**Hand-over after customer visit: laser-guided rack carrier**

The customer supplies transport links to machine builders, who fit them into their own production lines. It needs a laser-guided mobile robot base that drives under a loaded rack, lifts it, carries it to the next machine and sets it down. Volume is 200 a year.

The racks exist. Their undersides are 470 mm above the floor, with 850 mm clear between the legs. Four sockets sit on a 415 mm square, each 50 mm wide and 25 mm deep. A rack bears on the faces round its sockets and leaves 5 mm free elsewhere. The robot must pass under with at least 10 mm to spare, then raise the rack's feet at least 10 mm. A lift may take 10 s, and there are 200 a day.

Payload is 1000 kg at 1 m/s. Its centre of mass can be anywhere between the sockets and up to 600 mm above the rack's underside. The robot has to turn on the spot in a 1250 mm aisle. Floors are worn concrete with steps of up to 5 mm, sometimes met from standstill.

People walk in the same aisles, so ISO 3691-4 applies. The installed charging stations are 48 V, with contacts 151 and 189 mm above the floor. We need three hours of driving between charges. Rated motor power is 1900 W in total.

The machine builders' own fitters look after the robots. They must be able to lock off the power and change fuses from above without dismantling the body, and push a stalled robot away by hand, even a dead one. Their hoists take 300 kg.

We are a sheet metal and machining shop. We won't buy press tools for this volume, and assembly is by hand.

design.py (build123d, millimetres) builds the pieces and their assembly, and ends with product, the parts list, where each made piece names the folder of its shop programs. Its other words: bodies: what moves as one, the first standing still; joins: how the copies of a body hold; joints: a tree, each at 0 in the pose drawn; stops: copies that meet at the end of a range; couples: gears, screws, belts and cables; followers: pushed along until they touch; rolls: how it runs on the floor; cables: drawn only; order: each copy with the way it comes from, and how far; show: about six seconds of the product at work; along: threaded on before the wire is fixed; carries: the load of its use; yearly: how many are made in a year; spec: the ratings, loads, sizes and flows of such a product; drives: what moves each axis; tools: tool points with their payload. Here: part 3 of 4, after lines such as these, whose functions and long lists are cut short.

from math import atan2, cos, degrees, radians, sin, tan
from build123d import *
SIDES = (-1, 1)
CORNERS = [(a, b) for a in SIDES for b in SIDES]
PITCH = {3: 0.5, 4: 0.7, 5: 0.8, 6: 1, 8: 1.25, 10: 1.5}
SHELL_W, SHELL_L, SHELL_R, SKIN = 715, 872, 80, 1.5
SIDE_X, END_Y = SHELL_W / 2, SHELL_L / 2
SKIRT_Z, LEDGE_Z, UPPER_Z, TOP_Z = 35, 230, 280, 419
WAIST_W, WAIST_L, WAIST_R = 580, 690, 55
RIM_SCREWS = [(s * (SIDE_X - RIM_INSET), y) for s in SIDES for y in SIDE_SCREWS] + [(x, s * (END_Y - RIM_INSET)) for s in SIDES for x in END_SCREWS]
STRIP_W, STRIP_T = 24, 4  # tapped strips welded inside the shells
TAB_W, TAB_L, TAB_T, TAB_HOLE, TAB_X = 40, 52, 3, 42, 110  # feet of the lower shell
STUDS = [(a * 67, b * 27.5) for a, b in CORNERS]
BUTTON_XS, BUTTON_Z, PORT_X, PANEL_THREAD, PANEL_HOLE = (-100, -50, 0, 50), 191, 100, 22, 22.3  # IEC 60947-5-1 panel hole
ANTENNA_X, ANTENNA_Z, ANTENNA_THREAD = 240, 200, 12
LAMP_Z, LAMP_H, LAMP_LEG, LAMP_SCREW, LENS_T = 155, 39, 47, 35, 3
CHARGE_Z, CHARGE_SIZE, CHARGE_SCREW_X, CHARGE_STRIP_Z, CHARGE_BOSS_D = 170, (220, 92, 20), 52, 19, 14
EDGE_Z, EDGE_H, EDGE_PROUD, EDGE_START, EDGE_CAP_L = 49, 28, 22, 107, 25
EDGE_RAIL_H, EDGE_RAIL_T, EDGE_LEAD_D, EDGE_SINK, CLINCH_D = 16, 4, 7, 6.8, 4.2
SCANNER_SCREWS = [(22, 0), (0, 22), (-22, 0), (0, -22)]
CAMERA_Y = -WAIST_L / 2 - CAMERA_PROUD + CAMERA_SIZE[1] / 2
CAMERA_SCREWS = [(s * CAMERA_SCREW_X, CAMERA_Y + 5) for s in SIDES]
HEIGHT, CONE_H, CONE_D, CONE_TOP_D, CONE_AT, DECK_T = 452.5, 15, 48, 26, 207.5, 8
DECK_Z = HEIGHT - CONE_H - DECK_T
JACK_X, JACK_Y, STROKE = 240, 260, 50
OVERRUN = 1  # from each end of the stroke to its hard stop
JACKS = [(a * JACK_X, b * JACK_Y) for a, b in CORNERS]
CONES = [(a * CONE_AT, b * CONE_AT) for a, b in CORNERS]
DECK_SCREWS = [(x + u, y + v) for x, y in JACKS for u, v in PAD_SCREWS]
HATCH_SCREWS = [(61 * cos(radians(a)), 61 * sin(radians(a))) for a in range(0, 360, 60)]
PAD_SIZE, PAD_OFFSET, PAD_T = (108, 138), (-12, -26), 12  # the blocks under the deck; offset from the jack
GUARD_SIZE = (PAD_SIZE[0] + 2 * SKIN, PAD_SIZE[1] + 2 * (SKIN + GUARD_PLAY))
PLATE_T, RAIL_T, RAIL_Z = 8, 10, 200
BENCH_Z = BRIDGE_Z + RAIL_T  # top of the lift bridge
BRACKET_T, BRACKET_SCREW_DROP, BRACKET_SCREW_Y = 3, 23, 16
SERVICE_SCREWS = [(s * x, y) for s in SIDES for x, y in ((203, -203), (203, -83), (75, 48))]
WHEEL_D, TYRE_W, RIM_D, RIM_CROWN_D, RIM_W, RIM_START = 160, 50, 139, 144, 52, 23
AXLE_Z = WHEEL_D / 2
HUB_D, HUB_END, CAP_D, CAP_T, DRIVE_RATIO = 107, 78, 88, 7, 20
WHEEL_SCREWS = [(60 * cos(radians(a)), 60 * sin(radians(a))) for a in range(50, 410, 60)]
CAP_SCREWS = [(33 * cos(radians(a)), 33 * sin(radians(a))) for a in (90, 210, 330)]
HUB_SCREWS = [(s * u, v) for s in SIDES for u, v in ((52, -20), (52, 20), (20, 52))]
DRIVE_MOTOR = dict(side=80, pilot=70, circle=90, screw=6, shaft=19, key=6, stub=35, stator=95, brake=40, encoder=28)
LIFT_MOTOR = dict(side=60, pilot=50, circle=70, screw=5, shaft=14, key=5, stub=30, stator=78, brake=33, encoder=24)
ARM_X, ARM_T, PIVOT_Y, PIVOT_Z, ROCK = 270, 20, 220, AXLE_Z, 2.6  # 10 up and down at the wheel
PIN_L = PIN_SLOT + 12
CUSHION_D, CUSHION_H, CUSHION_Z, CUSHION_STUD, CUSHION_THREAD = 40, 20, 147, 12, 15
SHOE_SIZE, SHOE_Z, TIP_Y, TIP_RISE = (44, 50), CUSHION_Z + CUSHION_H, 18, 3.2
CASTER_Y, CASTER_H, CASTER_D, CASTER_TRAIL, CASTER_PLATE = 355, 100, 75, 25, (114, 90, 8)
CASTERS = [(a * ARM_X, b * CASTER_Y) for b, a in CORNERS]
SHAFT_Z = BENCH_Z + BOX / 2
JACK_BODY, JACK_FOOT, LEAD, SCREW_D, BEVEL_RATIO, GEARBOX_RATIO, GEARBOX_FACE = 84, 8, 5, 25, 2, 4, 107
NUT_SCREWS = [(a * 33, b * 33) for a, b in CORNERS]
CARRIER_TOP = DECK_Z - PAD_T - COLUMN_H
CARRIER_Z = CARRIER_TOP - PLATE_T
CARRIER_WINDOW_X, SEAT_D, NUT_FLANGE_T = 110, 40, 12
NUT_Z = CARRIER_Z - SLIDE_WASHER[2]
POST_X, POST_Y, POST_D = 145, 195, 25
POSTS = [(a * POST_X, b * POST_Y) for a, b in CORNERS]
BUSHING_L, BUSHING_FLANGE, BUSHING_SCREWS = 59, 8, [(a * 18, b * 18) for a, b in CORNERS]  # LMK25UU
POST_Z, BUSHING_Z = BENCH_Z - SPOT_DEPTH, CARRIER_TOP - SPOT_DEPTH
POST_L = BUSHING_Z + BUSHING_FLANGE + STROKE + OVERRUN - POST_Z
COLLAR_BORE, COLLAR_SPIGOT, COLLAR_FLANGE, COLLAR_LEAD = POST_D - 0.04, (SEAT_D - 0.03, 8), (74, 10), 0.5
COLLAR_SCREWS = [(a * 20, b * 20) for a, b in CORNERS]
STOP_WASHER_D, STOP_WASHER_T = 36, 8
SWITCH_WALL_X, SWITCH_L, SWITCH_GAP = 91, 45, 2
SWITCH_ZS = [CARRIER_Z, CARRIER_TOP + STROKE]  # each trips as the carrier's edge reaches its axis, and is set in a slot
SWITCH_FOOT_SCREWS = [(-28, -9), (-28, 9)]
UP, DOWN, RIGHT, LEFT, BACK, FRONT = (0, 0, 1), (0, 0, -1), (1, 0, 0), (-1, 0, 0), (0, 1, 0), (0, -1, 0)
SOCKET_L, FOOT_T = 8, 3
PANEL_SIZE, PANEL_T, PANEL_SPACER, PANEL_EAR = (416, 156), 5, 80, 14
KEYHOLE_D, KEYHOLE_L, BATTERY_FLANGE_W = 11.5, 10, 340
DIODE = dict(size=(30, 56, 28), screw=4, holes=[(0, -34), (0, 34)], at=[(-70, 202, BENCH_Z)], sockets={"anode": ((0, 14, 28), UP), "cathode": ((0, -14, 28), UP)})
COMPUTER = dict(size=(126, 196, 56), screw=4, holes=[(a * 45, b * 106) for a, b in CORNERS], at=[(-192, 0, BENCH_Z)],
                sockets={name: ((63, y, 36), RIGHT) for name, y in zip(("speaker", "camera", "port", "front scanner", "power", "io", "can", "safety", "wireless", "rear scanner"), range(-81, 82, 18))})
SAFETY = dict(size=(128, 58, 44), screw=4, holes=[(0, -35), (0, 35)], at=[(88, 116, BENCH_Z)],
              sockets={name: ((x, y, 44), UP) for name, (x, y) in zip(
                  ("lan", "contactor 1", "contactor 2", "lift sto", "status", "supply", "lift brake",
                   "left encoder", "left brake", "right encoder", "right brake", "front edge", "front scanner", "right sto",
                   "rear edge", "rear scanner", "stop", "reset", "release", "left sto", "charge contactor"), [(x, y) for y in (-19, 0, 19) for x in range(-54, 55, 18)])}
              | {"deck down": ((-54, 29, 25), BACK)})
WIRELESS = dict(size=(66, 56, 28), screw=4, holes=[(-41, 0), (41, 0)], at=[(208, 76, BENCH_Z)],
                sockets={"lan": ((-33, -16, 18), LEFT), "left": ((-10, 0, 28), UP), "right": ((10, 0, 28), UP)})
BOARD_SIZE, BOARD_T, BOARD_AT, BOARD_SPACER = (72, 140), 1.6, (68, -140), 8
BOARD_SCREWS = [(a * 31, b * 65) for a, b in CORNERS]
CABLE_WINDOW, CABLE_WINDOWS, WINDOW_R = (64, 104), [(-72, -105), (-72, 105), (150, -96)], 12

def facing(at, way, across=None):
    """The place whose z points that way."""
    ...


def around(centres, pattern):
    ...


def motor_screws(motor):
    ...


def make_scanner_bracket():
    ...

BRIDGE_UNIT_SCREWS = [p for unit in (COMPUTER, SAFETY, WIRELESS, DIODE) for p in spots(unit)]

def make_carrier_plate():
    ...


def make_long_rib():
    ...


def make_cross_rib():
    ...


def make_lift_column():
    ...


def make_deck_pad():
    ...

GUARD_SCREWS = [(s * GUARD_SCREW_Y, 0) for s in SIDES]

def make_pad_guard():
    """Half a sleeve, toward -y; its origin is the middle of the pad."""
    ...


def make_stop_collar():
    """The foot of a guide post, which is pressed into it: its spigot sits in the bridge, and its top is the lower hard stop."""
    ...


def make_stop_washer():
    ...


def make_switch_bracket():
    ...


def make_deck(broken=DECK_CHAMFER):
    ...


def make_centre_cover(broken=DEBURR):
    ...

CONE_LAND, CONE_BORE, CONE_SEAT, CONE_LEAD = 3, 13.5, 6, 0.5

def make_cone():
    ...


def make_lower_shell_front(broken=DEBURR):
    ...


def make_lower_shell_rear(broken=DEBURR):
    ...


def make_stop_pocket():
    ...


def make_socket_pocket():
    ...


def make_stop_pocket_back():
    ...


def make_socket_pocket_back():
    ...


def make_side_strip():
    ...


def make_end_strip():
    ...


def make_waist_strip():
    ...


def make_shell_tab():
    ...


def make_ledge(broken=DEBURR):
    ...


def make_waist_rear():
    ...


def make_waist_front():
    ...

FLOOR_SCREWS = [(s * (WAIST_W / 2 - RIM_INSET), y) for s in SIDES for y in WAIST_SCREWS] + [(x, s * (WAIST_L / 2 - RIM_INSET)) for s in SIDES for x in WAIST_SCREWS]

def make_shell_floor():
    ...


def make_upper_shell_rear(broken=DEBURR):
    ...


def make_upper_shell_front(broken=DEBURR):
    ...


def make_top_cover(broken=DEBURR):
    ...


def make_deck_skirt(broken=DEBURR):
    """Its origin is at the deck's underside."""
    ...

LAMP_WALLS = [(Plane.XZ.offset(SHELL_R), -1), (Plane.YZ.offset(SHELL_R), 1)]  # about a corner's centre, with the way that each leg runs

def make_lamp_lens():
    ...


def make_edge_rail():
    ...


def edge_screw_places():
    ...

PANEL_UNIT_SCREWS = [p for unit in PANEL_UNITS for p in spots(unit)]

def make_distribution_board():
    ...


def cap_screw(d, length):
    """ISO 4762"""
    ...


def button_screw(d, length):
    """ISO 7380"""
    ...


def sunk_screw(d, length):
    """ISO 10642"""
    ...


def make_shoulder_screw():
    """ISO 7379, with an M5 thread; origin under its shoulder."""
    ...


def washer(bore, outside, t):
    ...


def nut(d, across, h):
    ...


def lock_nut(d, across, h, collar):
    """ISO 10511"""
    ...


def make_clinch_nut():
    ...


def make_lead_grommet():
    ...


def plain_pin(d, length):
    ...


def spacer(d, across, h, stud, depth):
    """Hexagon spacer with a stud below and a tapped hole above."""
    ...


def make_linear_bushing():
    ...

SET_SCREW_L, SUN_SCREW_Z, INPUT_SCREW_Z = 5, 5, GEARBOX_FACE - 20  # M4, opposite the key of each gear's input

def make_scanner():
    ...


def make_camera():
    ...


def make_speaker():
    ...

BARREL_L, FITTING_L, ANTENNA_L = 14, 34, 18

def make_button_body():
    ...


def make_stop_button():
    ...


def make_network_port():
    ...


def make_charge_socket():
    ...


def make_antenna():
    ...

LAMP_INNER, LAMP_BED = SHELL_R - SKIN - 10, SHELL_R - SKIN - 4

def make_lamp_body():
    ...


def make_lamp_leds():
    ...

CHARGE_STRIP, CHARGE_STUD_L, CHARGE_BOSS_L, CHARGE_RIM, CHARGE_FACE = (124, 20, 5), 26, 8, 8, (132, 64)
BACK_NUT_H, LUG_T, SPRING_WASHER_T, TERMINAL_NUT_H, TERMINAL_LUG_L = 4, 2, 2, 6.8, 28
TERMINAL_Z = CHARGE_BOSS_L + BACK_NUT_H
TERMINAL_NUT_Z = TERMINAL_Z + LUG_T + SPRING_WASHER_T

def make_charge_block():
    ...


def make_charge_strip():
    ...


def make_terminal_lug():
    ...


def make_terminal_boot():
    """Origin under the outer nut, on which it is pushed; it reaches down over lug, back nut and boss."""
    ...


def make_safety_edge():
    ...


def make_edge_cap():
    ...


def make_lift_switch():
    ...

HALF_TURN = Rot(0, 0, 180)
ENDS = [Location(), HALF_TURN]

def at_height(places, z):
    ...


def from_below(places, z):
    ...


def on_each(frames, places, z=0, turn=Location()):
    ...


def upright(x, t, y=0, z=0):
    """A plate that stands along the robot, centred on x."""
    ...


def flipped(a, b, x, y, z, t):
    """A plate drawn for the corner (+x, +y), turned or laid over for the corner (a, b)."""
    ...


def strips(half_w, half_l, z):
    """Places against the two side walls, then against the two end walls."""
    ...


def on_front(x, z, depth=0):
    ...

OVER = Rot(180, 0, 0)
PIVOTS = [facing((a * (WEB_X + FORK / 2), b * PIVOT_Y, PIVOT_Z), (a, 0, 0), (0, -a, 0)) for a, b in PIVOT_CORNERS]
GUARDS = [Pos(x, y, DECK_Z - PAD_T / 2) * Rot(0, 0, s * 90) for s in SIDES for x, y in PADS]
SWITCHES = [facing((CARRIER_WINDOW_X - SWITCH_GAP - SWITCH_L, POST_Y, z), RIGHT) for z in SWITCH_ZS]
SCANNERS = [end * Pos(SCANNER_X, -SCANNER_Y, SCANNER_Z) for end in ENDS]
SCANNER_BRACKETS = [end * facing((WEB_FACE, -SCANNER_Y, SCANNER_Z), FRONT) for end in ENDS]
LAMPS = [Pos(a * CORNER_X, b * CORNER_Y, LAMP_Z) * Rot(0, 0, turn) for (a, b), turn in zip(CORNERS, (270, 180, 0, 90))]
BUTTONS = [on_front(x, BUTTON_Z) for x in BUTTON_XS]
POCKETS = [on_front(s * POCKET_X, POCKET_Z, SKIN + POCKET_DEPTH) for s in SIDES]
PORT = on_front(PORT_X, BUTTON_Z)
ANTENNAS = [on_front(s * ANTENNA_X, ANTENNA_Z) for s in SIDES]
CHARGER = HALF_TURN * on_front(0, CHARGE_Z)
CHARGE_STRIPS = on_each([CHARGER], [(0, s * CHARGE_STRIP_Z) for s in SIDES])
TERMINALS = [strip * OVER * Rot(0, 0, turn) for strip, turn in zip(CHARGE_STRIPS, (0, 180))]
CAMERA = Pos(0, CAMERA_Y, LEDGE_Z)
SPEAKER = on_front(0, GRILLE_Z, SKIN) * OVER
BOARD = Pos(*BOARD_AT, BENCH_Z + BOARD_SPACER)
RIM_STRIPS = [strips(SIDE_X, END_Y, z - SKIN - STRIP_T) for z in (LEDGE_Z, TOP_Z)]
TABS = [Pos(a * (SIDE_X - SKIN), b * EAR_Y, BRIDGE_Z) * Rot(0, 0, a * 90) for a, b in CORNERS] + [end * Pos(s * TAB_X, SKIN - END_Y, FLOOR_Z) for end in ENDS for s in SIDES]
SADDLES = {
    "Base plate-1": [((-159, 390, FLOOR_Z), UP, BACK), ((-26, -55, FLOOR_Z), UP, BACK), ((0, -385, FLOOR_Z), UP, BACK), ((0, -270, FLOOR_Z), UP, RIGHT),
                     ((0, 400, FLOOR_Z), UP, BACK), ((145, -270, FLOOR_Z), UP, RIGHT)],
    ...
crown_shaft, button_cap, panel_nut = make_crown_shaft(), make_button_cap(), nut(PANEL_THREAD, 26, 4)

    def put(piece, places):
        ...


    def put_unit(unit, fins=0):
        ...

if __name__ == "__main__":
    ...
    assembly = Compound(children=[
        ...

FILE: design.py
        *put(cap_screw(10, 25), from_below(POSTS, POST_Z - COLLAR_SPIGOT[1]) + at_height(POSTS, POST_Z + POST_L + STOP_WASHER_T)),  # Post screw
        *put(make_stop_collar(), at_height(POSTS, POST_Z)),  # Stop collar
        *put(cap_screw(8, 20), at_height(around(POSTS, COLLAR_SCREWS), POST_Z + COLLAR_FLANGE[1])),  # Collar screw
        *put(make_stop_washer(), at_height(POSTS, POST_Z + POST_L)),  # Stop washer
        Pos(0, 0, CARRIER_Z) * make_carrier_plate(),  # Carrier plate-1
        *put(make_lift_column(), at_height(JACKS, CARRIER_TOP)),  # Lift column
        *put(make_long_rib(), [upright(s * JACK_X, PLATE_T, 0, CARRIER_TOP) for s in SIDES]),  # Long rib
        *put(make_cross_rib(), [facing((0, s * JACK_Y + PLATE_T / 2, CARRIER_TOP), FRONT) for s in SIDES]),  # Cross rib
        *put(make_deck_pad(), [flipped(a, b, JACK_X, JACK_Y, DECK_Z - PAD_T, PAD_T) for a, b in CORNERS]),  # Deck pad
        *put(make_pad_guard(), GUARDS),  # Pad guard
        *put(button_screw(4, 8), [guard * facing((x, -GUARD_SIZE[0] / 2, z), FRONT) for guard in GUARDS for x, z in GUARD_SCREWS]),  # Guard screw
        *put(make_shoulder_screw(), at_height(around(JACKS, NUT_SCREWS), NUT_Z)),  # Nut screw
        *put(make_linear_bushing(), at_height(POSTS, BUSHING_Z)),  # Linear bushing
        *put(cap_screw(5, 16), at_height(around(POSTS, BUSHING_SCREWS), BUSHING_Z + BUSHING_FLANGE)),  # Bushing screw
        facing((SWITCH_WALL_X, POST_Y, BENCH_Z), BACK, UP) * make_switch_bracket(),  # Switch bracket-1
        *put(cap_screw(5, 12), at_height(around([(SWITCH_WALL_X, POST_Y)], SWITCH_FOOT_SCREWS), BENCH_Z + BRACKET_T)),  # Switch bracket screw
        *put(make_lift_switch(), SWITCHES),  # Lift switch
        *put(nut(12, 18, 6), [facing((x, POST_Y, z), RIGHT) for z in SWITCH_ZS for x in (SWITCH_WALL_X - BRACKET_T - 6, SWITCH_WALL_X)]),  # Switch nut
        *put_unit(COMPUTER, 22),  # Computer
        *put_unit(SAFETY),  # Safety relay
        *put_unit(WIRELESS),  # Wireless client
        *put_unit(DIODE),  # Blocking diode
        *put(cap_screw(4, 10), at_height(BRIDGE_UNIT_SCREWS, BENCH_Z + FOOT_T)),  # Control screw
        *put(spacer(3, 5.5, BOARD_SPACER, 6, 6.5), at_height(around([BOARD_AT], BOARD_SCREWS), BENCH_Z)),  # Board spacer
        BOARD * make_distribution_board(),  # Distribution board-1
        *put(cap_screw(3, 6), on_each([BOARD], BOARD_SCREWS, BOARD_T)),  # Board screw
        *put(make_scanner_bracket(), SCANNER_BRACKETS),  # Scanner bracket
        *put(make_scanner(), SCANNERS),  # Scanner
        *put(cap_screw(4, 10), on_each(SCANNERS, SCANNER_SCREWS, -BRACKET_T, OVER)),  # Scanner screw
        *put(cap_screw(6, 10), [place * facing((BRACKET_T, -BRACKET_SCREW_DROP, s * BRACKET_SCREW_Y), RIGHT) for place in SCANNER_BRACKETS for s in SIDES]),  # Scanner bracket screw
        Pos() * make_lower_shell_front(),  # Lower shell front-1
        HALF_TURN * make_lower_shell_rear(),  # Lower shell rear-1
        *put(make_side_strip(), RIM_STRIPS[0][0] + RIM_STRIPS[1][0]),  # Side strip
        *put(make_end_strip(), RIM_STRIPS[0][1] + RIM_STRIPS[1][1]),  # End strip
        *put(make_shell_tab(), TABS),  # Shell tab
        *put(cap_screw(6, 10), on_each(TABS, [(0, TAB_HOLE)], TAB_T)),  # Tab screw
        POCKETS[0] * make_stop_pocket(),  # Stop pocket-1
        POCKETS[1] * make_socket_pocket(),  # Socket pocket-1
        POCKETS[0] * Pos(0, 0, -SKIN) * make_stop_pocket_back(),  # Stop pocket back-1
        POCKETS[1] * Pos(0, 0, -SKIN) * make_socket_pocket_back(),  # Socket pocket back-1
        POCKETS[0] * make_stop_button(),  # Stop button-1
        POCKETS[1] * make_charge_socket(),  # Charge socket-1
        PORT * make_network_port(),  # Network port-1
        *put(make_button_body(), BUTTONS),  # Button
        BUTTONS[0] * button_cap,  # Power cap-1
        BUTTONS[1] * button_cap,  # Start cap-1
        BUTTONS[2] * button_cap,  # Reset cap-1
        BUTTONS[3] * button_cap,  # Halt cap-1
        *put(panel_nut, on_each([*BUTTONS, PORT, *POCKETS], [(0, 0)], -SKIN, OVER)),  # Panel nut
        *put(make_antenna(), ANTENNAS),  # Antenna
        *put(nut(12, 18, 6), on_each(ANTENNAS, [(0, 0)], -SKIN, OVER)),  # Antenna nut
        *put(make_lamp_lens(), LAMPS),  # Lamp lens
        *put(make_lamp_body(), LAMPS),  # Lamp body
        *put(make_lamp_leds(), LAMPS),  # Lamp LEDs
        *put(button_screw(4, 12), [lamp * Location(wall) * Pos(way * LAMP_SCREW, 0, LENS_T) for lamp in LAMPS for wall, way in LAMP_WALLS]),  # Lamp screw
        CHARGER * make_charge_block(),  # Charge block-1
        *put(make_charge_strip(), CHARGE_STRIPS),  # Charge strip
        *put(nut(8, 13, BACK_NUT_H), on_each(TERMINALS, [(0, 0)], CHARGE_BOSS_L)),  # Back nut
        *put(make_terminal_lug(), on_each(TERMINALS, [(0, 0)], TERMINAL_Z)),  # Terminal lug
        *put(washer(8.4, 18, SPRING_WASHER_T), on_each(TERMINALS, [(0, 0)], TERMINAL_Z + LUG_T)),  # Terminal washer
        *put(nut(8, 13, TERMINAL_NUT_H), on_each(TERMINALS, [(0, 0)], TERMINAL_NUT_Z)),  # Terminal nut
        *put(make_terminal_boot(), on_each(TERMINALS, [(0, 0)], TERMINAL_NUT_Z)),  # Terminal boot
        *put(cap_screw(6, 20), on_each([CHARGER], [(s * CHARGE_SCREW_X, 0) for s in SIDES], CHARGE_SIZE[2] - 9)),  # Charge screw
        *put(lock_nut(6, 10, 5.2, 1.8), on_each([CHARGER], [(s * CHARGE_SCREW_X, 0) for s in SIDES], -SKIN, OVER)),  # Charge nut
        *put(make_edge_rail(), ENDS),  # Edge rail
        *put(sunk_screw(3, 8), [end * place for end in ENDS for place in edge_screw_places()]),  # Edge screw
        *put(make_clinch_nut(), [end * place * Pos(0, 0, -EDGE_RAIL_T - SKIN) * OVER for end in ENDS for place in edge_screw_places()]),  # Edge nut
        *put(make_lead_grommet(), [end * on_front(0, EDGE_Z, SKIN) * OVER for end in ENDS]),  # Lead grommet
        *put(make_safety_edge(), ENDS),  # Safety edge
        *put(make_edge_cap(), [end * facing((s * SIDE_X, -EDGE_START, EDGE_Z), BACK, (s, 0, 0)) for end in ENDS for s in SIDES]),  # Edge cap
        Pos(0, 0, LEDGE_Z - SKIN) * make_ledge(),  # Ledge-1
        Pos(0, 0, LEDGE_Z) * make_waist_front(),  # Waist front-1
        Pos(0, 0, LEDGE_Z) * HALF_TURN * make_waist_rear(),  # Waist rear-1
        *put(make_waist_strip(), sum(strips(WAIST_W / 2, WAIST_L / 2, UPPER_Z - STRIP_T), [])),  # Waist strip
        CAMERA * make_camera(),  # Depth camera-1
        *put(button_screw(4, 8), from_below(CAMERA_SCREWS, LEDGE_Z - SKIN)),  # Camera screw
        *put(button_screw(4, 6), at_height(RIM_SCREWS, LEDGE_Z)),  # Ledge screw
        Pos(0, 0, UPPER_Z) * make_shell_floor(),  # Shell floor-1
        Pos() * make_upper_shell_front(),  # Upper shell front-1
        HALF_TURN * make_upper_shell_rear(),  # Upper shell rear-1
        *put(plain_pin(4, 12), on_each([SPEAKER], STUDS, -SKIN)),  # Speaker stud
        SPEAKER * make_speaker(),  # Speaker-1
        *put(lock_nut(4, 7, 3.2, 1.8), on_each([SPEAKER], STUDS, FOOT_T)),  # Speaker nut
        *put(button_screw(4, 6), at_height(FLOOR_SCREWS, UPPER_Z + SKIN)),  # Floor screw
        Pos(0, 0, TOP_Z - SKIN) * make_top_cover(),  # Top cover-1
        *put(button_screw(4, 6), at_height(RIM_SCREWS, TOP_Z)),  # Top screw
        Pos(0, 0, DECK_Z) * make_deck(),  # Deck-1
        *put(make_deck_skirt(), on_each(ENDS, [(0, 0)], DECK_Z)),  # Deck skirt
        *put(sunk_screw(8, 20), at_height(DECK_SCREWS, DECK_Z + DECK_T)),  # Deck screw
        *put(make_cone(), at_height(CONES, DECK_Z + DECK_T)),  # Cone
        *put(cap_screw(8, 25), at_height(CONES, DECK_Z + DECK_T + CONE_SEAT)),  # Cone screw
        Pos(0, 0, DECK_Z + DECK_T) * make_centre_cover(),  # Centre cover-1
        *put(button_screw(4, 8), at_height(HATCH_SCREWS, DECK_Z + DECK_T + SKIN)),  # Centre screw
    ])

# ---------------------------------------------------------------- Product

PALE, DARK, BLACK = "#d2d1cb paint", "#2e2729 paint", "black plastic"


def made(material, finish, *names):
    return {name: {"folder": name.lower().replace(" ", "_"), "material": material, "finish": finish} for name in names}


def bought(what, finish, grams, threads=None, material=None):
    return {"bought": what, "finish": finish, "grams": grams, **({"threads": threads} if threads else {}), **({"material": material} if material else {})}


def standard(size, finish, *names):
    return {name: {"bought": size, "finish": finish} for name in names}


def thread(d, z0, z1, places=((0, 0),), male=False, pitch=None):
    return [{"male": male, "d": d, "pitch": pitch or PITCH[d], "from": [x, y, z0], "to": [x, y, z1]} for x, y in places]


def set_screw_thread(motor, outside, z):
    return [{"male": False, "d": 4, "pitch": PITCH[4], "from": [0, -outside / 2, z], "to": [0, -motor["shaft"] / 2, z]}]


def copies(name, *numbers):
    return [f"{name}-{k}" for k in numbers]


def series(name, last, first=1):
    return copies(name, *range(first, last + 1))


def batch(name, k, size):
    """The k-th set of that many copies."""
    return series(name, k * size, (k - 1) * size + 1)


def one_of(k, *names):
    return [f"{name}-{k}" for name in names]


def step(names, way, travel):
    return {"put": [names] if isinstance(names, str) else names, "from": list(way), "travel": travel}


def group(name, first, *steps):
    return {"group": name, "steps": [{"put": [first] if isinstance(first, str) else first}, *steps]}


def opposite(way):
    return [-v for v in way]


HUB = "planetary hub reducer 20:1 for a 160 wheel, keyed input, 130 N m peak, 600 kg radial, with freewheel disconnect under its cap"
DRIVE_SERVO = "servo motor 48 V 750 W, 2.39 N m, 3000 rpm, 80 flange, 24 V 12 W 2 N m brake, two-channel 2500-line safety encoder"
LIFT_SERVO = "servo motor 48 V 400 W, 1.27 N m, 3000 rpm, 60 flange, 24 V 8 W 1.3 N m brake, absolute encoder"
GEARBOX = "planetary bevel gearbox 4:1, two outputs, keyed input, 60 motor flange"
SPLITTER = "bevel splitter gearbox 2:1, size 70, two outputs"
# a nut runs 7 km a year at 200 lifts a day: its lubricator lasts the five years to the overhaul, at which the deck is off and it is refilled
JACK = "bevel ball screw jack 2:1, screw 25 x 5, 10 kN, travelling nut with wipers, long-term lubricator and grease nipple"
CASTER = "twin-wheel swivel castor 75, height 100, 700 kg, polyurethane"
LIT_BUTTON = "lit push button 22 mm, 24 V, two contacts"
LAMP = "curved LED lamp module 24 V 2 W, with M4 brass inserts"
CHARGE_PLATE = "AGV charging plate 220 x 92, two poles, 50 A"
EDGE = "safety edge 28 x 22, EPDM, 8k2, with end caps"
BARREL = thread(PANEL_THREAD, 0, -BARREL_L, male=True, pitch=1)

PIECES = {
    **made("mild steel S235", "dark grey paint", "Base plate", "Side web", "Bulkhead", "Top rail", "Pivot lug", "Skirt stay", "Caster pad", "Rocker arm", "Front arm", "Arm shoe", "Rocker boss", "Lift bridge"),
    **made("mild steel S235", DARK, "Carrier plate", "Lift column", "Long rib", "Cross rib", "Deck pad", "Deck"),
    **made("steel DC01", DARK, "Centre cover", "Service cover", "Deck skirt"),
    **made("mild steel S235", "zinc steel", "Keeper", "Stop washer"),
    **made("mild steel S235", "blackened steel", "Stop collar"),
    **made("steel C45", "blackened steel", "Pivot pin", "Long shaft", "Cross shaft", "Cone"),
    **made("steel C45", "nickel", "Wheel rim"),
    **made("TPU", "#a6bd2c plastic", "Tyre"),
    **made("steel DC01", PALE, "Lower shell front", "Lower shell rear", "Side strip", "End strip", "Waist strip", "Shell tab", "Stop pocket back", "Socket pocket back",
           "Ledge", "Waist front", "Waist rear", "Shell floor", "Upper shell front", "Upper shell rear"),
    **made("aluminium 5052-H32", PALE, "Top cover"),
    **made("aluminium 5052-H32", DARK, "Pad guard"),
    **made("mild steel S235", PALE, "Stop pocket", "Socket pocket"),
    **made("aluminium 5052-H32", "aluminium", "Scanner bracket", "Switch bracket", "Edge rail", "Electrical plate"),
    **made("acrylic", "#a8102c clear plastic", "Lamp lens"),
    **made("FR4", "green plastic", "Distribution board"),
    "Hub spindle": bought(HUB, "steel", 1900, thread(8, 0, 10, HUB_SCREWS)),
    "Hub ring": bought(HUB, "nickel", 1700, thread(6, RIM_START, 11, WHEEL_SCREWS) + thread(5, HUB_END, 71, CAP_SCREWS)),
    "Hub input": bought(HUB, "steel", 180, set_screw_thread(DRIVE_MOTOR, 32, SUN_SCREW_Z)),
    "Hub sun": bought(HUB, "steel", 95),
    "Hub seal": bought(HUB, "black rubber", 15, material="rubber"),
    "Hub bearing": bought(HUB, "steel", 190),
    "Hub cap": bought(HUB, "nickel", 300),
    "Drive stator": bought(DRIVE_SERVO, "black paint", 1750),
    "Drive rotor": bought(DRIVE_SERVO, "steel", 850),
    "Drive brake": bought(DRIVE_SERVO, "black paint", 600),
    "Drive encoder": bought(DRIVE_SERVO, BLACK, 150),
    "Lift stator": bought(LIFT_SERVO, "black paint", 900),
    "Lift rotor": bought(LIFT_SERVO, "steel", 400),
    "Lift brake": bought(LIFT_SERVO, "black paint", 350),
    "Lift encoder": bought(LIFT_SERVO, BLACK, 100),
    "Gearbox case": bought(GEARBOX, "aluminium", 1500, [{"male": False, "d": 5, "pitch": PITCH[5], "from": [GEARBOX_FACE, y, z], "to": [GEARBOX_FACE - 12, y, z]} for y, z in motor_screws(LIFT_MOTOR)]),
    "Gearbox input": bought(GEARBOX, "steel", 190, set_screw_thread(LIFT_MOTOR, 26, INPUT_SCREW_Z)),
    "Gearbox output": bought(GEARBOX, "steel", 150),
    "Splitter case": bought(SPLITTER, "aluminium", 800),
    "Splitter input": bought(SPLITTER, "steel", 80),
    "Splitter output": bought(SPLITTER, "steel", 150),
    "Jack case": bought(JACK, "aluminium", 1100),
    "Jack input": bought(JACK, "steel", 85),
    "Jack spindle": bought(JACK, "steel", 650),
    "Jack bearing": bought(JACK, "steel", 105),
    "Jack nut": bought(JACK, "steel", 750, thread(5, 0, -NUT_FLANGE_T, NUT_SCREWS)),
    "Slide washer": bought("steel-backed PTFE thrust washer 42 x 66 x 1.5", "dark grey plastic", 22),
    "Nut screw": bought("shoulder screw ISO 7379 6 x 10, M5", "blackened steel", 6, thread(5, 0, -9.5, male=True)),
    "Lifting eye": bought("lifting eye bolt M10 x 20, 230 kg", "zinc steel", 110, thread(10, 0, -2 * RAIL_T, male=True)),
    "Coupling": bought("clamp coupling 32 x 42, flexible jaw type, bores 15 with keyways, 17 N m", "aluminium", 70),

    "Key": bought("parallel key ISO 773 A 5 x 5 x 16", "steel", 3, material="steel C45"),
    "Guide post": bought("hardened and ground shaft 25 h6, both ends tapped M10", "chrome", 570, thread(10, 0, 25) + thread(10, POST_L, POST_L - 25)),
    "Linear bushing": bought("flanged linear ball bushing LMK25UU", "steel", 300),
    "Bush": bought("self-lubricating flanged bush 25 E7 x 32 x 23, bronze with graphite plugs, 50 MPa", "bronze", 75, material="phosphor bronze"),
    "Buffer": bought("rubber buffer 30 x 40 with M8 stud", "black rubber", 45, thread(8, 0, RAIL_T - 1, male=True)),
    "Tail stop": bought("polyurethane buffer 40 x 20, 92 Shore A, with M8 stud", "black rubber", 50, thread(8, 0, RAIL_T - 1, male=True)),
    "Cushion": bought("polyurethane buffer 40 x 20, 80 Shore A, with M8 stud", "black rubber", 50, thread(8, 0, CUSHION_STUD, male=True)),
    "Caster plate": bought(CASTER, "zinc steel", 850),
    "Caster fork": bought(CASTER, "zinc steel", 600),
    "Caster wheels": bought(CASTER, "#a6bd2c plastic", 750),
    "Battery": bought("LiFePO4 battery pack 48 V 40 Ah, 150 A peak, with BMS, protection, thermistor and remote on/off contactor", "#23456e paint", 22000),
    "Servo drive": bought("servo drive 48 V, 20 A rated, 60 A peak, CAN, two-channel safe torque off, 24 V logic supply", "black paint", 550),
    "Converter": bought("DC-DC converter 48 V to 24 V, 10 A, short-proof", "aluminium", 400),
    "Contactor": bought("DC contactor 100 A, coil 24 V 3 W, with mirror contact and precharge", BLACK, 190),
    "Charge contactor": bought("DC contactor 100 A, coil 24 V 3 W, with mirror contact", BLACK, 180),
    "Blocking diode": bought("Schottky blocking diode module 100 V 80 A, insulated base, covered terminals", BLACK, 110),
    "Braking chopper": bought("braking chopper 48 V with resistor, cuts in at 60 V, 40 A, 1.5 kJ a stop", "aluminium", 260),
    "Breaker": bought("lockable DC isolator with 80 A main fuse, 40 A charge fuse and 10 A control fuse", "grey plastic", 320),
    "Distribution block": bought("two-pole distribution block 125 A, with three 30 A fuses", "grey plastic", 260),
    "Computer": bought("fanless navigation computer 24 V 25 W with inertial sensor, Ethernet, CAN and I/O", "dark grey paint", 1400),
    "Safety relay": bought("programmable safety controller 24 V, PL d, with two-channel, 8k2 edge and encoder inputs, contactor feedback, and short-proof safe outputs for field sets, "
                           "safe torque off, three contactors and three brakes", "yellow plastic", 480),
    "Wireless client": bought("industrial wireless client, 2.4 and 5 GHz, powered over Ethernet", "grey paint", 160),
    "Scanner": bought("safety laser scanner 270 degrees, 16 switched field sets, 24 V 4 W", BLACK, 250, thread(4, 0, 9, SCANNER_SCREWS)),
    "Depth camera": bought("depth camera, USB 5 V 2 W", BLACK, 140, thread(4, 0, 9, [(x, y - CAMERA_Y) for x, y in CAMERA_SCREWS])),
    "Speaker": bought("boxed speaker 8 ohm 10 W", BLACK, 330),
    "Lift switch": bought("inductive proximity switch M12, range 4, 24 V PNP", "nickel", 25, thread(12, 0, SWITCH_L, male=True, pitch=1)),
    "Stop button": bought("emergency stop button 22 mm, head 40, two break contacts", "#f0144c plastic", 50, BARREL),
    "Charge socket": bought("capped charging socket, 22 mm panel hole, 48 V 30 A", BLACK, 45, BARREL),
    "Network port": bought("capped RJ45 panel coupler, 22 mm", BLACK, 25, BARREL),
    "Button": bought(LIT_BUTTON, "stainless steel", 28, BARREL),
    **{f"{name} cap": bought(LIT_BUTTON, f"{colour} plastic", 2) for name, colour in (("Power", "#f0709c"), ("Start", "#3f9a48"), ("Reset", "#e88a3c"), ("Halt", "#dc4658"))},
    "Panel nut": bought("panel nut M22 x 1", "nickel", 6, thread(PANEL_THREAD, 0, 4, pitch=1)),
    "Antenna": bought("puck antenna 50, 2.4 and 5 GHz, M12 stud", "#2a2b2e plastic", 45, thread(ANTENNA_THREAD, 0, -ANTENNA_L, male=True, pitch=1)),
    "Lamp body": bought(LAMP, "#3a0c14 plastic", 50, [{"male": False, "d": 4, "pitch": PITCH[4], "from": list(wall.from_local_coords((way * LAMP_SCREW, 0, -SKIN))),
                                                      "to": list(wall.from_local_coords((way * LAMP_SCREW, 0, LAMP_INNER - SHELL_R)))} for wall, way in LAMP_WALLS]),
    "Lamp LEDs": bought(LAMP, "#ffb040 plastic", 5),
    "Charge block": bought(CHARGE_PLATE, "#17b352 plastic", 420),
    "Charge strip": bought(CHARGE_PLATE, "copper", 145, thread(8, -CHARGE_BOSS_L, -CHARGE_STUD_L, male=True)),
    "Terminal lug": bought("crimp ring lug M8 for 10 mm2, tinned copper", "nickel", 6, material="copper"),
    "Terminal washer": bought("conical spring washer DIN 6796 8", "stainless steel", 3),
    "Terminal boot": bought("insulating terminal boot for an M8 stud", "black rubber", 8, material="rubber"),
    "Safety edge": bought(EDGE, "#2c2c2f rubber", 560, material="rubber EPDM"),
    "Edge cap": bought(EDGE, "#262628 rubber", 18, material="rubber EPDM"),
    "Window trim": bought("self-adhesive edge trim, angle 12.5 x 5.5, cut to length", "black rubber", 12, material="rubber"),
    "Lead grommet": bought("rubber grommet for a 4 mm cable in a 7 mm hole", "black rubber", 1, material="rubber"),
    "Wire saddle": bought("self-adhesive wire saddle 18 x 22", "white plastic", 1, material="PA6"),
    "Board spacer": bought("hexagon spacer M3 x 8, male and female", "brass", 2, thread(3, 0, -6, male=True) + thread(3, BOARD_SPACER, 1.5)),
    "Plate spacer": bought("hexagon spacer M6 x 80, male and female", "zinc steel", 54, thread(6, 0, -9, male=True) + thread(6, PANEL_SPACER, PANEL_SPACER - 12)),
    # every screw in running gear, lift and floor is set with medium threadlocker, which is not drawn
    **standard("ISO4762 M3x6", "zinc steel", "Board screw"),
    **standard("ISO4762 M4x8", "zinc steel", "Unit screw"),
    **standard("ISO4762 M4x10", "zinc steel", "Control screw", "Scanner screw"),
    **standard("ISO4762 M5x8", "blackened steel", "Cap screw"),
    **standard("ISO4762 M5x12", "zinc steel", "Switch bracket screw"),
    **standard("ISO4762 M5x16", "zinc steel", "Bushing screw"),
    **standard("ISO4762 M5x20", "blackened steel", "Lift motor screw"),
    **standard("ISO4762 M6x10", "zinc steel", "Scanner bracket screw", "Tab screw"),
    **standard("ISO4762 M6x12", "zinc steel", "Keeper screw"),
    **standard("ISO4762 M6x20", "blackened steel", "Drive motor screw", "Charge screw"),
    **standard("ISO4762 M6x55", "blackened steel", "Wheel screw"),
    **standard("ISO4762 M6x80", "blackened steel", "Gearbox screw"),
    **standard("ISO4762 M8x16", "blackened steel", "Jack screw"),
    **standard("ISO4762 M8x20", "blackened steel", "Collar screw"),
    **standard("ISO4762 M8x25", "blackened steel", "Cone screw"),
    **standard("ISO4762 M8x30", "blackened steel", "Hub screw"),
    **standard("ISO4762 M10x20", "zinc steel", "Caster screw", "Bridge screw"),
    **standard("ISO4762 M10x25", "blackened steel", "Post screw"),
    **standard("ISO7380 M4x6", "blackened steel", "Ledge screw", "Top screw", "Floor screw"),
    **standard("ISO7380 M4x8", "blackened steel", "Camera screw", "Service screw", "Guard screw"),
    **standard("ISO7380 M6x10", "zinc steel", "Battery screw"),
    **standard("ISO7380 M6x12", "zinc steel", "Plate screw"),
    **standard("ISO7380 M4x8", "stainless steel", "Centre screw"),
    **standard("ISO7380 M4x12", "stainless steel", "Lamp screw"),
    **standard("ISO10642 M3x8", "zinc steel", "Edge screw"),
    **standard("ISO10642 M8x20", "blackened steel", "Deck screw"),
    **standard("ISO10511 M4", "zinc steel", "Speaker nut"),
    **standard("ISO10511 M6", "zinc steel", "Charge nut"),
    **standard("CLINCH M3", "zinc steel", "Edge nut"),
    **standard("ISO4032 M8", "brass", "Terminal nut"),
    **standard("ISO4035 M8", "brass", "Back nut"),
    **standard("ISO4035 M12x1", "nickel", "Switch nut", "Antenna nut"),
    **standard("ISO4026 M4x5", "blackened steel", "Input screw"),
    **standard("ISO2338 8x20", "steel", "Dowel"),
    **standard("STUD M4x12", "zinc steel", "Speaker stud"),
}

HANDS = {1: ("left", LEFT), 2: ("right", RIGHT)}
LONG_RUNS = {1: ("front", FRONT), 2: ("rear", BACK)}
CORNER_NAMES = {1: "front left", 2: "rear left", 3: "front right", 4: "rear right"}
CASTER_NAMES = {1: "front left", 2: "front right", 3: "rear left", 4: "rear right"}
CAPS = ["Power cap-1", "Start cap-1", "Reset cap-1", "Halt cap-1"]
CARRIER = ["Carrier plate-1", *series("Lift column", 4), *series("Long rib", 2), *series("Cross rib", 2), *series("Deck pad", 4)]

BODIES = {"chassis": ["Base plate-1"],
          "deck": [*CARRIER, *series("Jack nut", 4), *series("Slide washer", 4), *series("Nut screw", 16), *series("Linear bushing", 4), *series("Bushing screw", 16), "Deck-1", *series("Deck skirt", 2), *series("Deck screw", 16),
                   *series("Pad guard", 8), *series("Guard screw", 16), *series("Cone", 4), *series("Cone screw", 4), "Centre cover-1", *series("Centre screw", 6)],
          "lift rotor": ["Lift rotor-1", "Gearbox input-1", "Input screw-3"]}
# the controller uses 0 to 50 of the lift's range
JOINTS = [{"name": "lift", "type": "slide", "on": "chassis", "moves": "deck", "at": [0, 0, DECK_Z], "axis": UP, "range": [-OVERRUN, STROKE + OVERRUN]},
          {"name": "lift rotor", "type": "hinge", "on": "chassis", "moves": "lift rotor", "at": [GEARBOX_FACE, 0, SHAFT_Z], "axis": LEFT}]
# the three motor shafts slide into their gears, drive by their keys, and are held by set screws
COUPLES, FOLLOWERS, STOPS, JOINS = [], [], [], []


def hinge(name, on, members, at, axis, **more):
    BODIES[name] = members
    JOINTS.append({"name": name, "type": "hinge", "on": on, "moves": name, "at": list(at), "axis": list(axis), **more})


def geared(follows, drive, ratio, *between):
    COUPLES.append({"follows": follows, "drive": drive, "ratio": ratio, "between": list(between), "unit": True})


def keys(run):
    """Runs 1 and 2 are the long shafts, 3 to 6 the cross shafts."""
    return batch("Key", run, 2) if run <= 2 else [f"Key-{run + 2}"]


def saddles(host):
    hosts = [name for name, places in SADDLES.items() for _ in places]
    return [f"Wire saddle-{k}" for k, name in enumerate(hosts, 1) if name == host]


def saddle_steps(travel, *hosts):
    """Each comes square to its face."""
    return [step(name, way, travel) for host in hosts for name, (_, way, _) in zip(saddles(host), SADDLES[host])]


def join(how, one, *others):
    JOINS.extend([one, other, how] for other in others)


for k, (hand, out) in HANDS.items():
    s = out[0]
    hinge(f"{hand} rocker", "chassis",
          [*one_of(k, "Rocker arm", "Rocker boss", "Cushion", "Hub spindle", "Drive stator", "Drive brake", "Drive encoder"), *batch("Bush", k, 2), *batch("Hub screw", k, 6),
           *batch("Drive motor screw", k, 4), *one_of(k + 2, "Caster pad", "Caster plate"), *batch("Caster screw", k + 2, 4)],
          PIVOTS[k - 1].position, RIGHT, range=[-ROCK, ROCK], holds_by="load")  # the floor sets it
    hinge(f"{hand} front arm", "chassis",
          [*one_of(k, "Front arm", "Arm shoe", "Caster pad", "Caster plate"), f"Rocker boss-{k + 2}", *batch("Bush", k + 2, 2), *batch("Caster screw", k, 4)],
          PIVOTS[k + 1].position, RIGHT, range=[-ROCK, TIP_RISE], holds_by="load")  # the floor lifts its caster until its shoe bears on the rocker's cushion
    FOLLOWERS.append({"joint": f"{hand} front arm", "between": one_of(k, "Arm shoe", "Cushion"), "toward": -1})
    hinge(f"{hand} wheel", f"{hand} rocker",
          [*one_of(k, "Wheel rim", "Tyre", "Hub ring", "Hub seal", "Hub cap"), *batch("Hub bearing", k, 2), *batch("Cap screw", k, 3), *batch("Wheel screw", k, 6)],
          (s * (ARM_X + ARM_T / 2 + RIM_START + RIM_W / 2), 0, AXLE_Z), RIGHT)
    hinge(f"{hand} rotor", f"{hand} rocker", one_of(k, "Drive rotor", "Hub input", "Hub sun", "Input screw"), (s * (ARM_X - ARM_T / 2), 0, AXLE_Z), RIGHT)
    geared(f"{hand} rotor", f"{hand} wheel", -DRIVE_RATIO, *one_of(k, "Hub sun", "Hub ring"))
    STOPS += [{"joint": f"{hand} rocker", "at": way * ROCK, "between": one_of(k, "Rocker arm", stop)} for way, stop in zip(SIDES, ("Buffer", "Tail stop"))]
    join("overmould", *one_of(k, "Tyre", "Wheel rim"))
    join("press", *one_of(k, "Top rail", "Dowel"))
    # MIG fillet welds
    join("weld", f"Rocker arm-{k}", f"Rocker boss-{k}", f"Caster pad-{k + 2}")
    join("weld", f"Front arm-{k}", f"Rocker boss-{k + 2}", *one_of(k, "Caster pad", "Arm shoe"))
    join("weld", f"Side web-{k}", "Base plate-1", *series("Bulkhead", 2), f"Top rail-{k}")
    join("weld", "Base plate-1", f"Bulkhead-{k}")
    for pivot in (k, k + 2):
        join("press", f"Rocker boss-{pivot}", *batch("Bush", pivot, 2))
        join("weld", f"Top rail-{k}", *one_of(pivot, "Pivot lug", "Skirt stay"))
        join("weld", f"Skirt stay-{pivot}", f"Pivot lug-{pivot}", f"Side web-{k}")
    join("weld", "Carrier plate-1", *one_of(k, "Long rib", "Cross rib"))
    join("glue", *one_of(k, "Safety edge", "Edge rail"))  # heat-bonded acrylic foam tape, as on EPDM door seals
    join("press", *one_of(k, "Terminal boot", "Terminal nut"))

for k, (x, y) in enumerate(CASTERS, 1):
    name = CASTER_NAMES[k]
    hinge(f"{name} swivel", f"{name.split()[1]} {'front arm' if y < 0 else 'rocker'}", [f"Caster fork-{k}"], (x, y, 86), UP)
    hinge(f"{name} caster", f"{name} swivel", [f"Caster wheels-{k}"], (x, y + CASTER_TRAIL, CASTER_D / 2), RIGHT)

for k, (x, y) in enumerate(JACKS, 1):
    name = CORNER_NAMES[k]
    hinge(f"{name} spindle", "chassis", [f"Jack spindle-{k}", *batch("Jack bearing", k, 2)], (x, y, SHAFT_Z), UP)
    hinge(f"{name} shaft", "chassis", [*one_of(k, "Splitter output", "Cross shaft", "Jack input"), *keys(k + 2), *batch("Coupling", k + 2, 2)], (x / 2, y, SHAFT_Z), (x / JACK_X, 0, 0))
    geared(f"{name} spindle", "lift", -360 / LEAD, *one_of(k, "Jack spindle", "Jack nut"))
    geared(f"{name} shaft", f"{name} spindle", -BEVEL_RATIO, *one_of(k, "Jack input", "Jack spindle"))
    for coupling, stub in zip(batch("Coupling", k + 2, 2), one_of(k, "Splitter output", "Jack input")):
        join("clamp", coupling, stub, f"Cross shaft-{k}")
    join("weld", f"Lift column-{k}", "Carrier plate-1", f"Deck pad-{k}", f"Long rib-{1 + (x > 0)}", f"Cross rib-{1 + (y > 0)}")
    join("press", *one_of(k, "Stop collar", "Guide post"))
    join("glue", *one_of(k, "Jack nut", "Slide washer"))  # by its steel back
    join("press", "Upper shell front-1", f"Speaker stud-{k}")  # self-clinching

for k, (end, way) in LONG_RUNS.items():
    hinge(f"{end} shaft", "chassis", [*one_of(k, "Gearbox output", "Long shaft", "Splitter input"), *keys(k), *batch("Coupling", k, 2)], (0, way[1] * JACK_Y / 2, SHAFT_Z), way)
    geared(f"{end} shaft", f"{end} left shaft", BEVEL_RATIO, *one_of(k, "Splitter input", "Splitter output"))
    for coupling, stub in zip(batch("Coupling", k, 2), one_of(k, "Gearbox output", "Splitter input")):
        join("clamp", coupling, stub, f"Long shaft-{k}")
    join("press", f"Lower shell {end}-1", *batch("Edge nut", k, 8), f"Lead grommet-{k}")
    # the shells are TIG welded and ground flush
    join("weld", f"Lower shell {end}-1", *series("Side strip", 2), f"End strip-{k}", *copies("Shell tab", k, k + 2), *batch("Shell tab", k + 2, 2))
    join("weld", f"Waist {end}-1", "Ledge-1", *copies("Waist strip", 1, 2, k + 2))
    join("weld", f"Upper shell {end}-1", "Shell floor-1", *copies("Side strip", 3, 4), f"End strip-{k + 2}")

geared("lift rotor", "front shaft", GEARBOX_RATIO, "Gearbox input-1", "Gearbox output-1")
join("glue", "Lift bridge-1", *series("Window trim", len(CABLE_WINDOWS)))
for host in SADDLES:
    join("glue", host, *saddles(host))
for shell in ("Lower shell", "Waist", "Upper shell"):
    join("weld", f"{shell} front-1", f"{shell} rear-1")
for pocket in ("Stop pocket", "Socket pocket"):
    join("weld", f"{pocket}-1", "Lower shell front-1", f"{pocket} back-1")
join("weld", "Deck-1", *series("Deck skirt", 2))
join("weld", *series("Deck skirt", 2))
STOPS += [{"joint": "lift", "at": -OVERRUN, "between": ["Linear bushing-1", "Stop collar-1"]}, {"joint": "lift", "at": STROKE + OVERRUN, "between": ["Linear bushing-1", "Stop washer-1"]}]


def caster_steps(k):
    return [step(one_of(k, "Caster plate", "Caster fork", "Caster wheels"), DOWN, 110), step(batch("Caster screw", k, 4), DOWN, 100)]


def rocker_steps(k):
    hand, out = HANDS[k]
    inner, outer = batch("Bush", k, 2)
    return [group(f"{hand} arm", f"Rocker arm-{k}", step(f"Rocker boss-{k}", out, 60), step(f"Caster pad-{k + 2}", DOWN, 30)),
            group(f"{hand} tread", f"Wheel rim-{k}", {"put": [f"Tyre-{k}"], "in_place": "poured"}),
            group(f"{hand} drive", f"@{hand} arm", step(inner, opposite(out), 30), step(outer, out, 30), step(f"Cushion-{k}", UP, 30),
                  step([*one_of(k, "Hub spindle", "Hub ring", "Hub input", "Hub sun", "Hub seal", "Hub cap"), *batch("Hub bearing", k, 2)], out, 30),
                  step(batch("Cap screw", k, 3), out, 20), step(batch("Hub screw", k, 6), opposite(out), 40),
                  step(one_of(k, "Drive stator", "Drive rotor", "Drive brake", "Drive encoder"), opposite(out), 50), step(batch("Drive motor screw", k, 4), opposite(out), 180), step(f"Input screw-{k}", DOWN, 60),
                  step(f"@{hand} tread", out, 70), step(batch("Wheel screw", k, 6), out, 70), *caster_steps(k + 2))]


def front_arm_steps(k):
    hand, out = HANDS[k]
    inner, outer = batch("Bush", k + 2, 2)
    return [group(f"{hand} front weldment", f"Front arm-{k}", step(f"Rocker boss-{k + 2}", out, 60), step(one_of(k, "Caster pad", "Arm shoe"), DOWN, 30)),
            group(f"{hand} front arm", f"@{hand} front weldment", step(inner, opposite(out), 30), step(outer, out, 30), *caster_steps(k))]


def pin_steps(k, out):
    return [step(f"Pivot pin-{k}", out, PIN_L + 10), step(f"Keeper-{k}", DOWN, 20), step(batch("Keeper screw", k, 2), out, 20)]


def shaft_steps(shaft, run, way):
    """A keyed shaft and its two couplings, pushed on along their axis."""
    first, second = batch("Coupling", run, 2)
    return [step(first, way, 30), group(f"run {run}", shaft, step(keys(run), UP, 10)), step(f"@run {run}", way, 30), step(second, way, 30)]


def lamp_steps(k):
    a, b = CORNERS[k - 1]
    ways = [(0, b, 0), (a, 0, 0)][::-a * b]
    return [step(one_of(k, "Lamp body", "Lamp LEDs"), (-a, -b, 0), 60), step(f"Lamp lens-{k}", (a, b, 0), 30),
            *[step(name, way, 20) for name, way in zip(batch("Lamp screw", k, 2), ways)]]


def edge_steps(k):
    way = LONG_RUNS[k][1]
    walls = list(zip((slice(4), slice(4, 6), slice(6, 8)), (way, *(LEFT, RIGHT)[::-way[1]])))
    return [*[step(batch("Edge nut", k, 8)[some], opposite(out), 20) for some, out in walls], step(f"Edge rail-{k}", way, 360),
            *[step(batch("Edge screw", k, 8)[some], out, 20) for some, out in walls], step(f"Lead grommet-{k}", opposite(way), 20),
            step([f"Safety edge-{k}", *batch("Edge cap", k, 2)], way, 400)]


ORDER = [
    group("frame", "Base plate-1", step(series("Side web", 2), UP, 30), step(series("Bulkhead", 2), UP, 170), step(series("Top rail", 2), UP, 30),
          *[step(copies(name, k, k + 2), out, 120) for name in ("Pivot lug", "Skirt stay") for k, (_, out) in HANDS.items()]),
    *rocker_steps(1), *rocker_steps(2), *front_arm_steps(1), *front_arm_steps(2),
    group("running gear", "@frame", *saddle_steps(90, *series("Side web", 2)), *saddle_steps(25, "Base plate-1"),
          step([*series("Buffer", 2), *series("Tail stop", 4)], DOWN, 30), step(series("Dowel", 2), UP, 30),
          *[s for k, (hand, out) in HANDS.items() for s in (step(f"@{hand} front arm", DOWN, 210), *pin_steps(k + 2, out), step(f"@{hand} drive", DOWN, 210), *pin_steps(k, out))]),
    {"put": ["@running gear"]},
    group("lift drive", ["Gearbox case-1", "Gearbox input-1", *series("Gearbox output", 2)],
          step(one_of(1, "Lift stator", "Lift rotor", "Lift brake", "Lift encoder"), RIGHT, 40), step(series("Lift motor screw", 4), RIGHT, 150), step("Input screw-3", BACK, 30)),
    *[group(f"post {k}", f"Stop collar-{k}", step(f"Guide post-{k}", UP, 50), step(f"Post screw-{k}", DOWN, 40)) for k in CORNER_NAMES],
    group("lift unit", "Lift bridge-1", step("@lift drive", UP, 30),
          *[s for k, (_, way) in LONG_RUNS.items() for s in (*shaft_steps(f"Long shaft-{k}", k, way), step([*one_of(k, "Splitter case", "Splitter input"), *copies("Splitter output", k, k + 2)], way, 130))],
          step(series("Gearbox screw", 12), UP, 90),
          *[s for k, (a, _) in enumerate(CORNERS, 1) for s in (*shaft_steps(f"Cross shaft-{k}", k + 2, (a, 0, 0)),
                                                                 step([*one_of(k, "Jack case", "Jack input", "Jack spindle", "Jack nut"), *batch("Jack bearing", k, 2)], (a, 0, 0), 120))],
          step(series("Jack screw", 16), UP, 100), *[step(f"@post {k}", UP, 30) for k in CORNER_NAMES], step(series("Collar screw", 16), UP, 170),
          step(series("Window trim", len(CABLE_WINDOWS)), UP, 20), *saddle_steps(25, "Lift bridge-1")),
    step("@lift unit", UP, 40), step([*series("Bridge screw", 8), *series("Lifting eye", 4)], UP, 100),
    step(["Computer-1", "Safety relay-1", "Wireless client-1", "Blocking diode-1", "Switch bracket-1"], UP, 100),
    step([*series("Control screw", len(BRIDGE_UNIT_SCREWS)), *series("Switch bracket screw", 2), *series("Board spacer", 4), *series("Plate spacer", 4)], UP, 100),
    step("Distribution board-1", UP, 100), step(series("Board screw", 4), UP, 100),
    step(series("Lift switch", 2), LEFT, 40), step(copies("Switch nut", 1, 3), LEFT, 30), step(copies("Switch nut", 2, 4), RIGHT, 22),
    group("carrier", "Carrier plate-1", step(series("Lift column", 4), UP, 30), step([*series("Long rib", 2), *series("Cross rib", 2)], UP, 110), step(series("Deck pad", 4), UP, 30)),
    step(series("Slide washer", 4), UP, 110), step("@carrier", UP, 110), step(series("Nut screw", 16), UP, 140),
    step(series("Linear bushing", 4), UP, 170), step(series("Bushing screw", 16), UP, 130), step(series("Stop washer", 4), UP, 60), step(series("Post screw", 8, 5), UP, 80),
    group("power panel", "Electrical plate-1", step([*series("Servo drive", 3), "Converter-1", *series("Contactor", 2), "Charge contactor-1", "Braking chopper-1", "Breaker-1", "Distribution block-1"], UP, 30),
          step(series("Unit screw", len(PANEL_UNIT_SCREWS)), UP, 100), *saddle_steps(25, "Electrical plate-1")),
    step("@power panel", UP, 140), step(series("Plate screw", 4), UP, 140),
    *[s for k, out in ((1, RIGHT), (2, LEFT)) for s in (
        group(f"scanner {k}", f"Scanner bracket-{k}", step(f"Scanner-{k}", UP, 20), step(batch("Scanner screw", k, 4), DOWN, 20)),
        step(f"@scanner {k}", UP, 120), step(batch("Scanner bracket screw", k, 2), out, 100))],
    group("lower skin", "Lower shell front-1", step(["Stop pocket-1", "Socket pocket-1"], BACK, 30), step(["Stop pocket back-1", "Socket pocket back-1"], BACK, 30),
          step("Lower shell rear-1", BACK, 30), step(series("Shell tab", 4), UP, 40), step(series("Shell tab", 8, 5), DOWN, 30), step(series("Side strip", 2), UP, 30), step(series("End strip", 2), UP, 30)),
    group("lower shell", "@lower skin", *[step([f"Button-{k}", cap], FRONT, 50) for k, cap in enumerate(CAPS, 1)],
          step(["Stop button-1", "Charge socket-1", "Network port-1", *series("Antenna", 2)], FRONT, 70), step([*series("Panel nut", 7), *series("Antenna nut", 2)], BACK, 50),
          *[s for k in CORNER_NAMES for s in lamp_steps(k)],
          step(["Charge block-1", *series("Charge strip", 2)], BACK, 30), step(series("Charge screw", 2), BACK, 40), step(series("Charge nut", 2), FRONT, 20),
          *[step(series(name, 2), FRONT, 40) for name in ("Back nut", "Terminal lug", "Terminal washer", "Terminal nut", "Terminal boot")], *edge_steps(1), *edge_steps(2),
          *saddle_steps(120, "Lower shell rear-1")),
    step("@lower shell", UP, 420), step(series("Tab screw", 8), UP, 200),
    group("waist", "Ledge-1", step(["Waist front-1"], UP, 30), step("Waist rear-1", BACK, 30), step(series("Waist strip", 4), UP, 30)),
    group("waist deck", "@waist", step("Depth camera-1", FRONT, 40), step(series("Camera screw", 2), DOWN, 20)),
    step("@waist deck", UP, 220), step(series("Ledge screw", 18), UP, 60),
    group("upper skin", "Shell floor-1", step("Upper shell front-1", FRONT, 450), step("Upper shell rear-1", BACK, 450), step(series("Side strip", 4, 3), UP, 30), step(series("End strip", 4, 3), UP, 30)),
    group("upper shell", "@upper skin", step(series("Speaker stud", 4), FRONT, 20), step("Speaker-1", BACK, 60), step(series("Speaker nut", 4), BACK, 60)),
    step("@upper shell", UP, 170), step(series("Floor screw", 12), UP, 150),
    # ledge and shell floor are lowered over the bare pads; the guards' screws are driven over the upper shell's rim
    step(series("Pad guard", 8), UP, 80), *[step(batch("Guard screw", k, 8), out, 20) for k, (_, out) in HANDS.items()],
    step("Top cover-1", UP, 30), step(series("Top screw", 18), UP, 30),
    group("deck weldment", "Deck-1", step("Deck skirt-1", DOWN, 30), step("Deck skirt-2", DOWN, 30)),
    step("@deck weldment", UP, 80), step(series("Deck screw", 16), UP, 30), step([*series("Cone", 4), "Centre cover-1"], UP, 30), step([*series("Cone screw", 4), *series("Centre screw", 6)], UP, 50),
    # on trestles: the battery's screws are started, the pack is raised over their heads and slid back, and they are tightened
    step(series("Battery screw", 4), DOWN, 20), {"put": ["Battery-1"], "path": [[0, -KEYHOLE_L, 0], [0, 0, -140]]},
    step("Service cover-1", DOWN, 20), step(series("Service screw", len(SERVICE_SCREWS)), DOWN, 20),
]

# ---------------------------------------------------------------- Wiring
# On and off: the power button latches, and works the battery's own contactor, so that everything is dead from the panel, under a load too.
# Its second contact tells the computer to shut down, and the pack opens 10 s later. The isolator under the centre cover locks out for service.
# 48 V raw: battery (40 Ah, 150 A peak) > isolator and 80 A fuse; 16 mm2 cores. It feeds the converter through a 10 A fuse.
# 48 V drives: fuse > contactor 1 > contactor 2 > distribution block > a 30 A fuse for each of three servo drives (20 A rated, 60 A peak; 2 x 4 mm2).
# The braking chopper hangs on the block, and takes the 630 J of a laden stop when the contactors are open or the battery is full.
# 48 V charge, 30 A: charging strips > blocking diode (21 W, into the bridge) > charge contactor > 40 A fuse, and back by the block. The pack can't feed the strips,
# even through a welded contact; the charger is started by radio. The front socket goes to the battery's protected charge port.
# 24 V, 10 A (4.5 A drawn): short-proof converter > distribution board > four self-resetting branch fuses, which are never changed:
# safety relay 4 A, computer 2.5 A, lamps 0.75 A, buttons and upper lift switch 0.5 A. A short in one branch leaves the others, and so the lift, working.
# The safety relay (2.7 A) feeds the scanners, the lower lift switch, three contactors' coils, three brakes and the drives' logic, which so keeps its counts through every stop.
# The wireless client is powered over its Ethernet cable; its antennas are passive.
# Each motor has a power and an encoder cable to its drive, and a brake cable to a two-pole safe output of the safety relay: no drive can hold a brake open.
# CAN runs computer > left, lift and right drive > battery. Ethernet reaches scanners, safety relay, port and wireless client; USB the camera.
# Safety inputs: stop button (two break contacts), two edges (8k2, evaluated), two scanners (two outputs each), both wheels' encoders, deck down, reset, release,
# and the three contactors' mirror contacts, which return in the coils' cables and must have closed before the robot drives.
# Safety outputs: two channels of safe torque off to each drive, the three brakes, the three contactors, and the field set of each scanner.
# The charge contactor closes only while the computer asks for it, both wheels stand and the stop button is up.
# Fields follow the wheels' measured speed and way, and the deck: at 1 m/s they reach 0.8 m ahead with it down and 1.6 m with it raised.
# Under 0.3 m/s the computer may ask for the narrow set that passes a rack's legs. The lift moves only at rest, with a warning tone,
# and while a field of 0.5 m all round, less those legs, is clear.
# Docking: the charging plate stands almost as far out as the rear edge, so the scanners guard it, not the edge. The docking sets, allowed only with the deck down,
# leave out just the charger's outline and shorten with the gap, down to 40, where no leg fits. That last 40 is crept at 20 mm/s, with the drives limited to 200 N.
# A scanner stop is a watched ramp on the motors, into the battery: 1 m/s2 with the deck down (0.65 m with the response), 0.4 with it raised (1.4 m).
# Torque goes off and the brakes close at rest, and it drives on 2 s after the field clears.
# The stop button gives the same ramp, then also drops the contactors. An edge, a ramp that fails or a loss of supply cuts torque, brakes and contactors at once.
# These stay latched until the reset button is pressed; only in the last three do the brakes take the robot's speed. The halt button only asks the computer to stop.
# Brake release is hold-to-run, on the second contact of the green start button: the wheel brakes are open only while it is held, and only if the stop button is down,
# the deck is down and the wheels had stood for 2 s. They close when it is let go, or over 0.3 m/s. Without power, the hubs disconnect.

def mouth(place, at, way, body="chassis", out=SOCKET_L):
    """Where a cable plugs in: its body, the point and the way out."""
    frame = place * facing(at, way) * Pos(0, 0, out)
    return body, frame.position, frame.z_axis.direction


def mouths(unit, *names):
    return {f"{name} {key}": mouth(Pos(at), *socket) for name, at in zip(names, unit["at"]) for key, socket in unit["sockets"].items()}


def behind(place, depth):
    return mouth(place, (0, 0, 0), DOWN, out=depth)
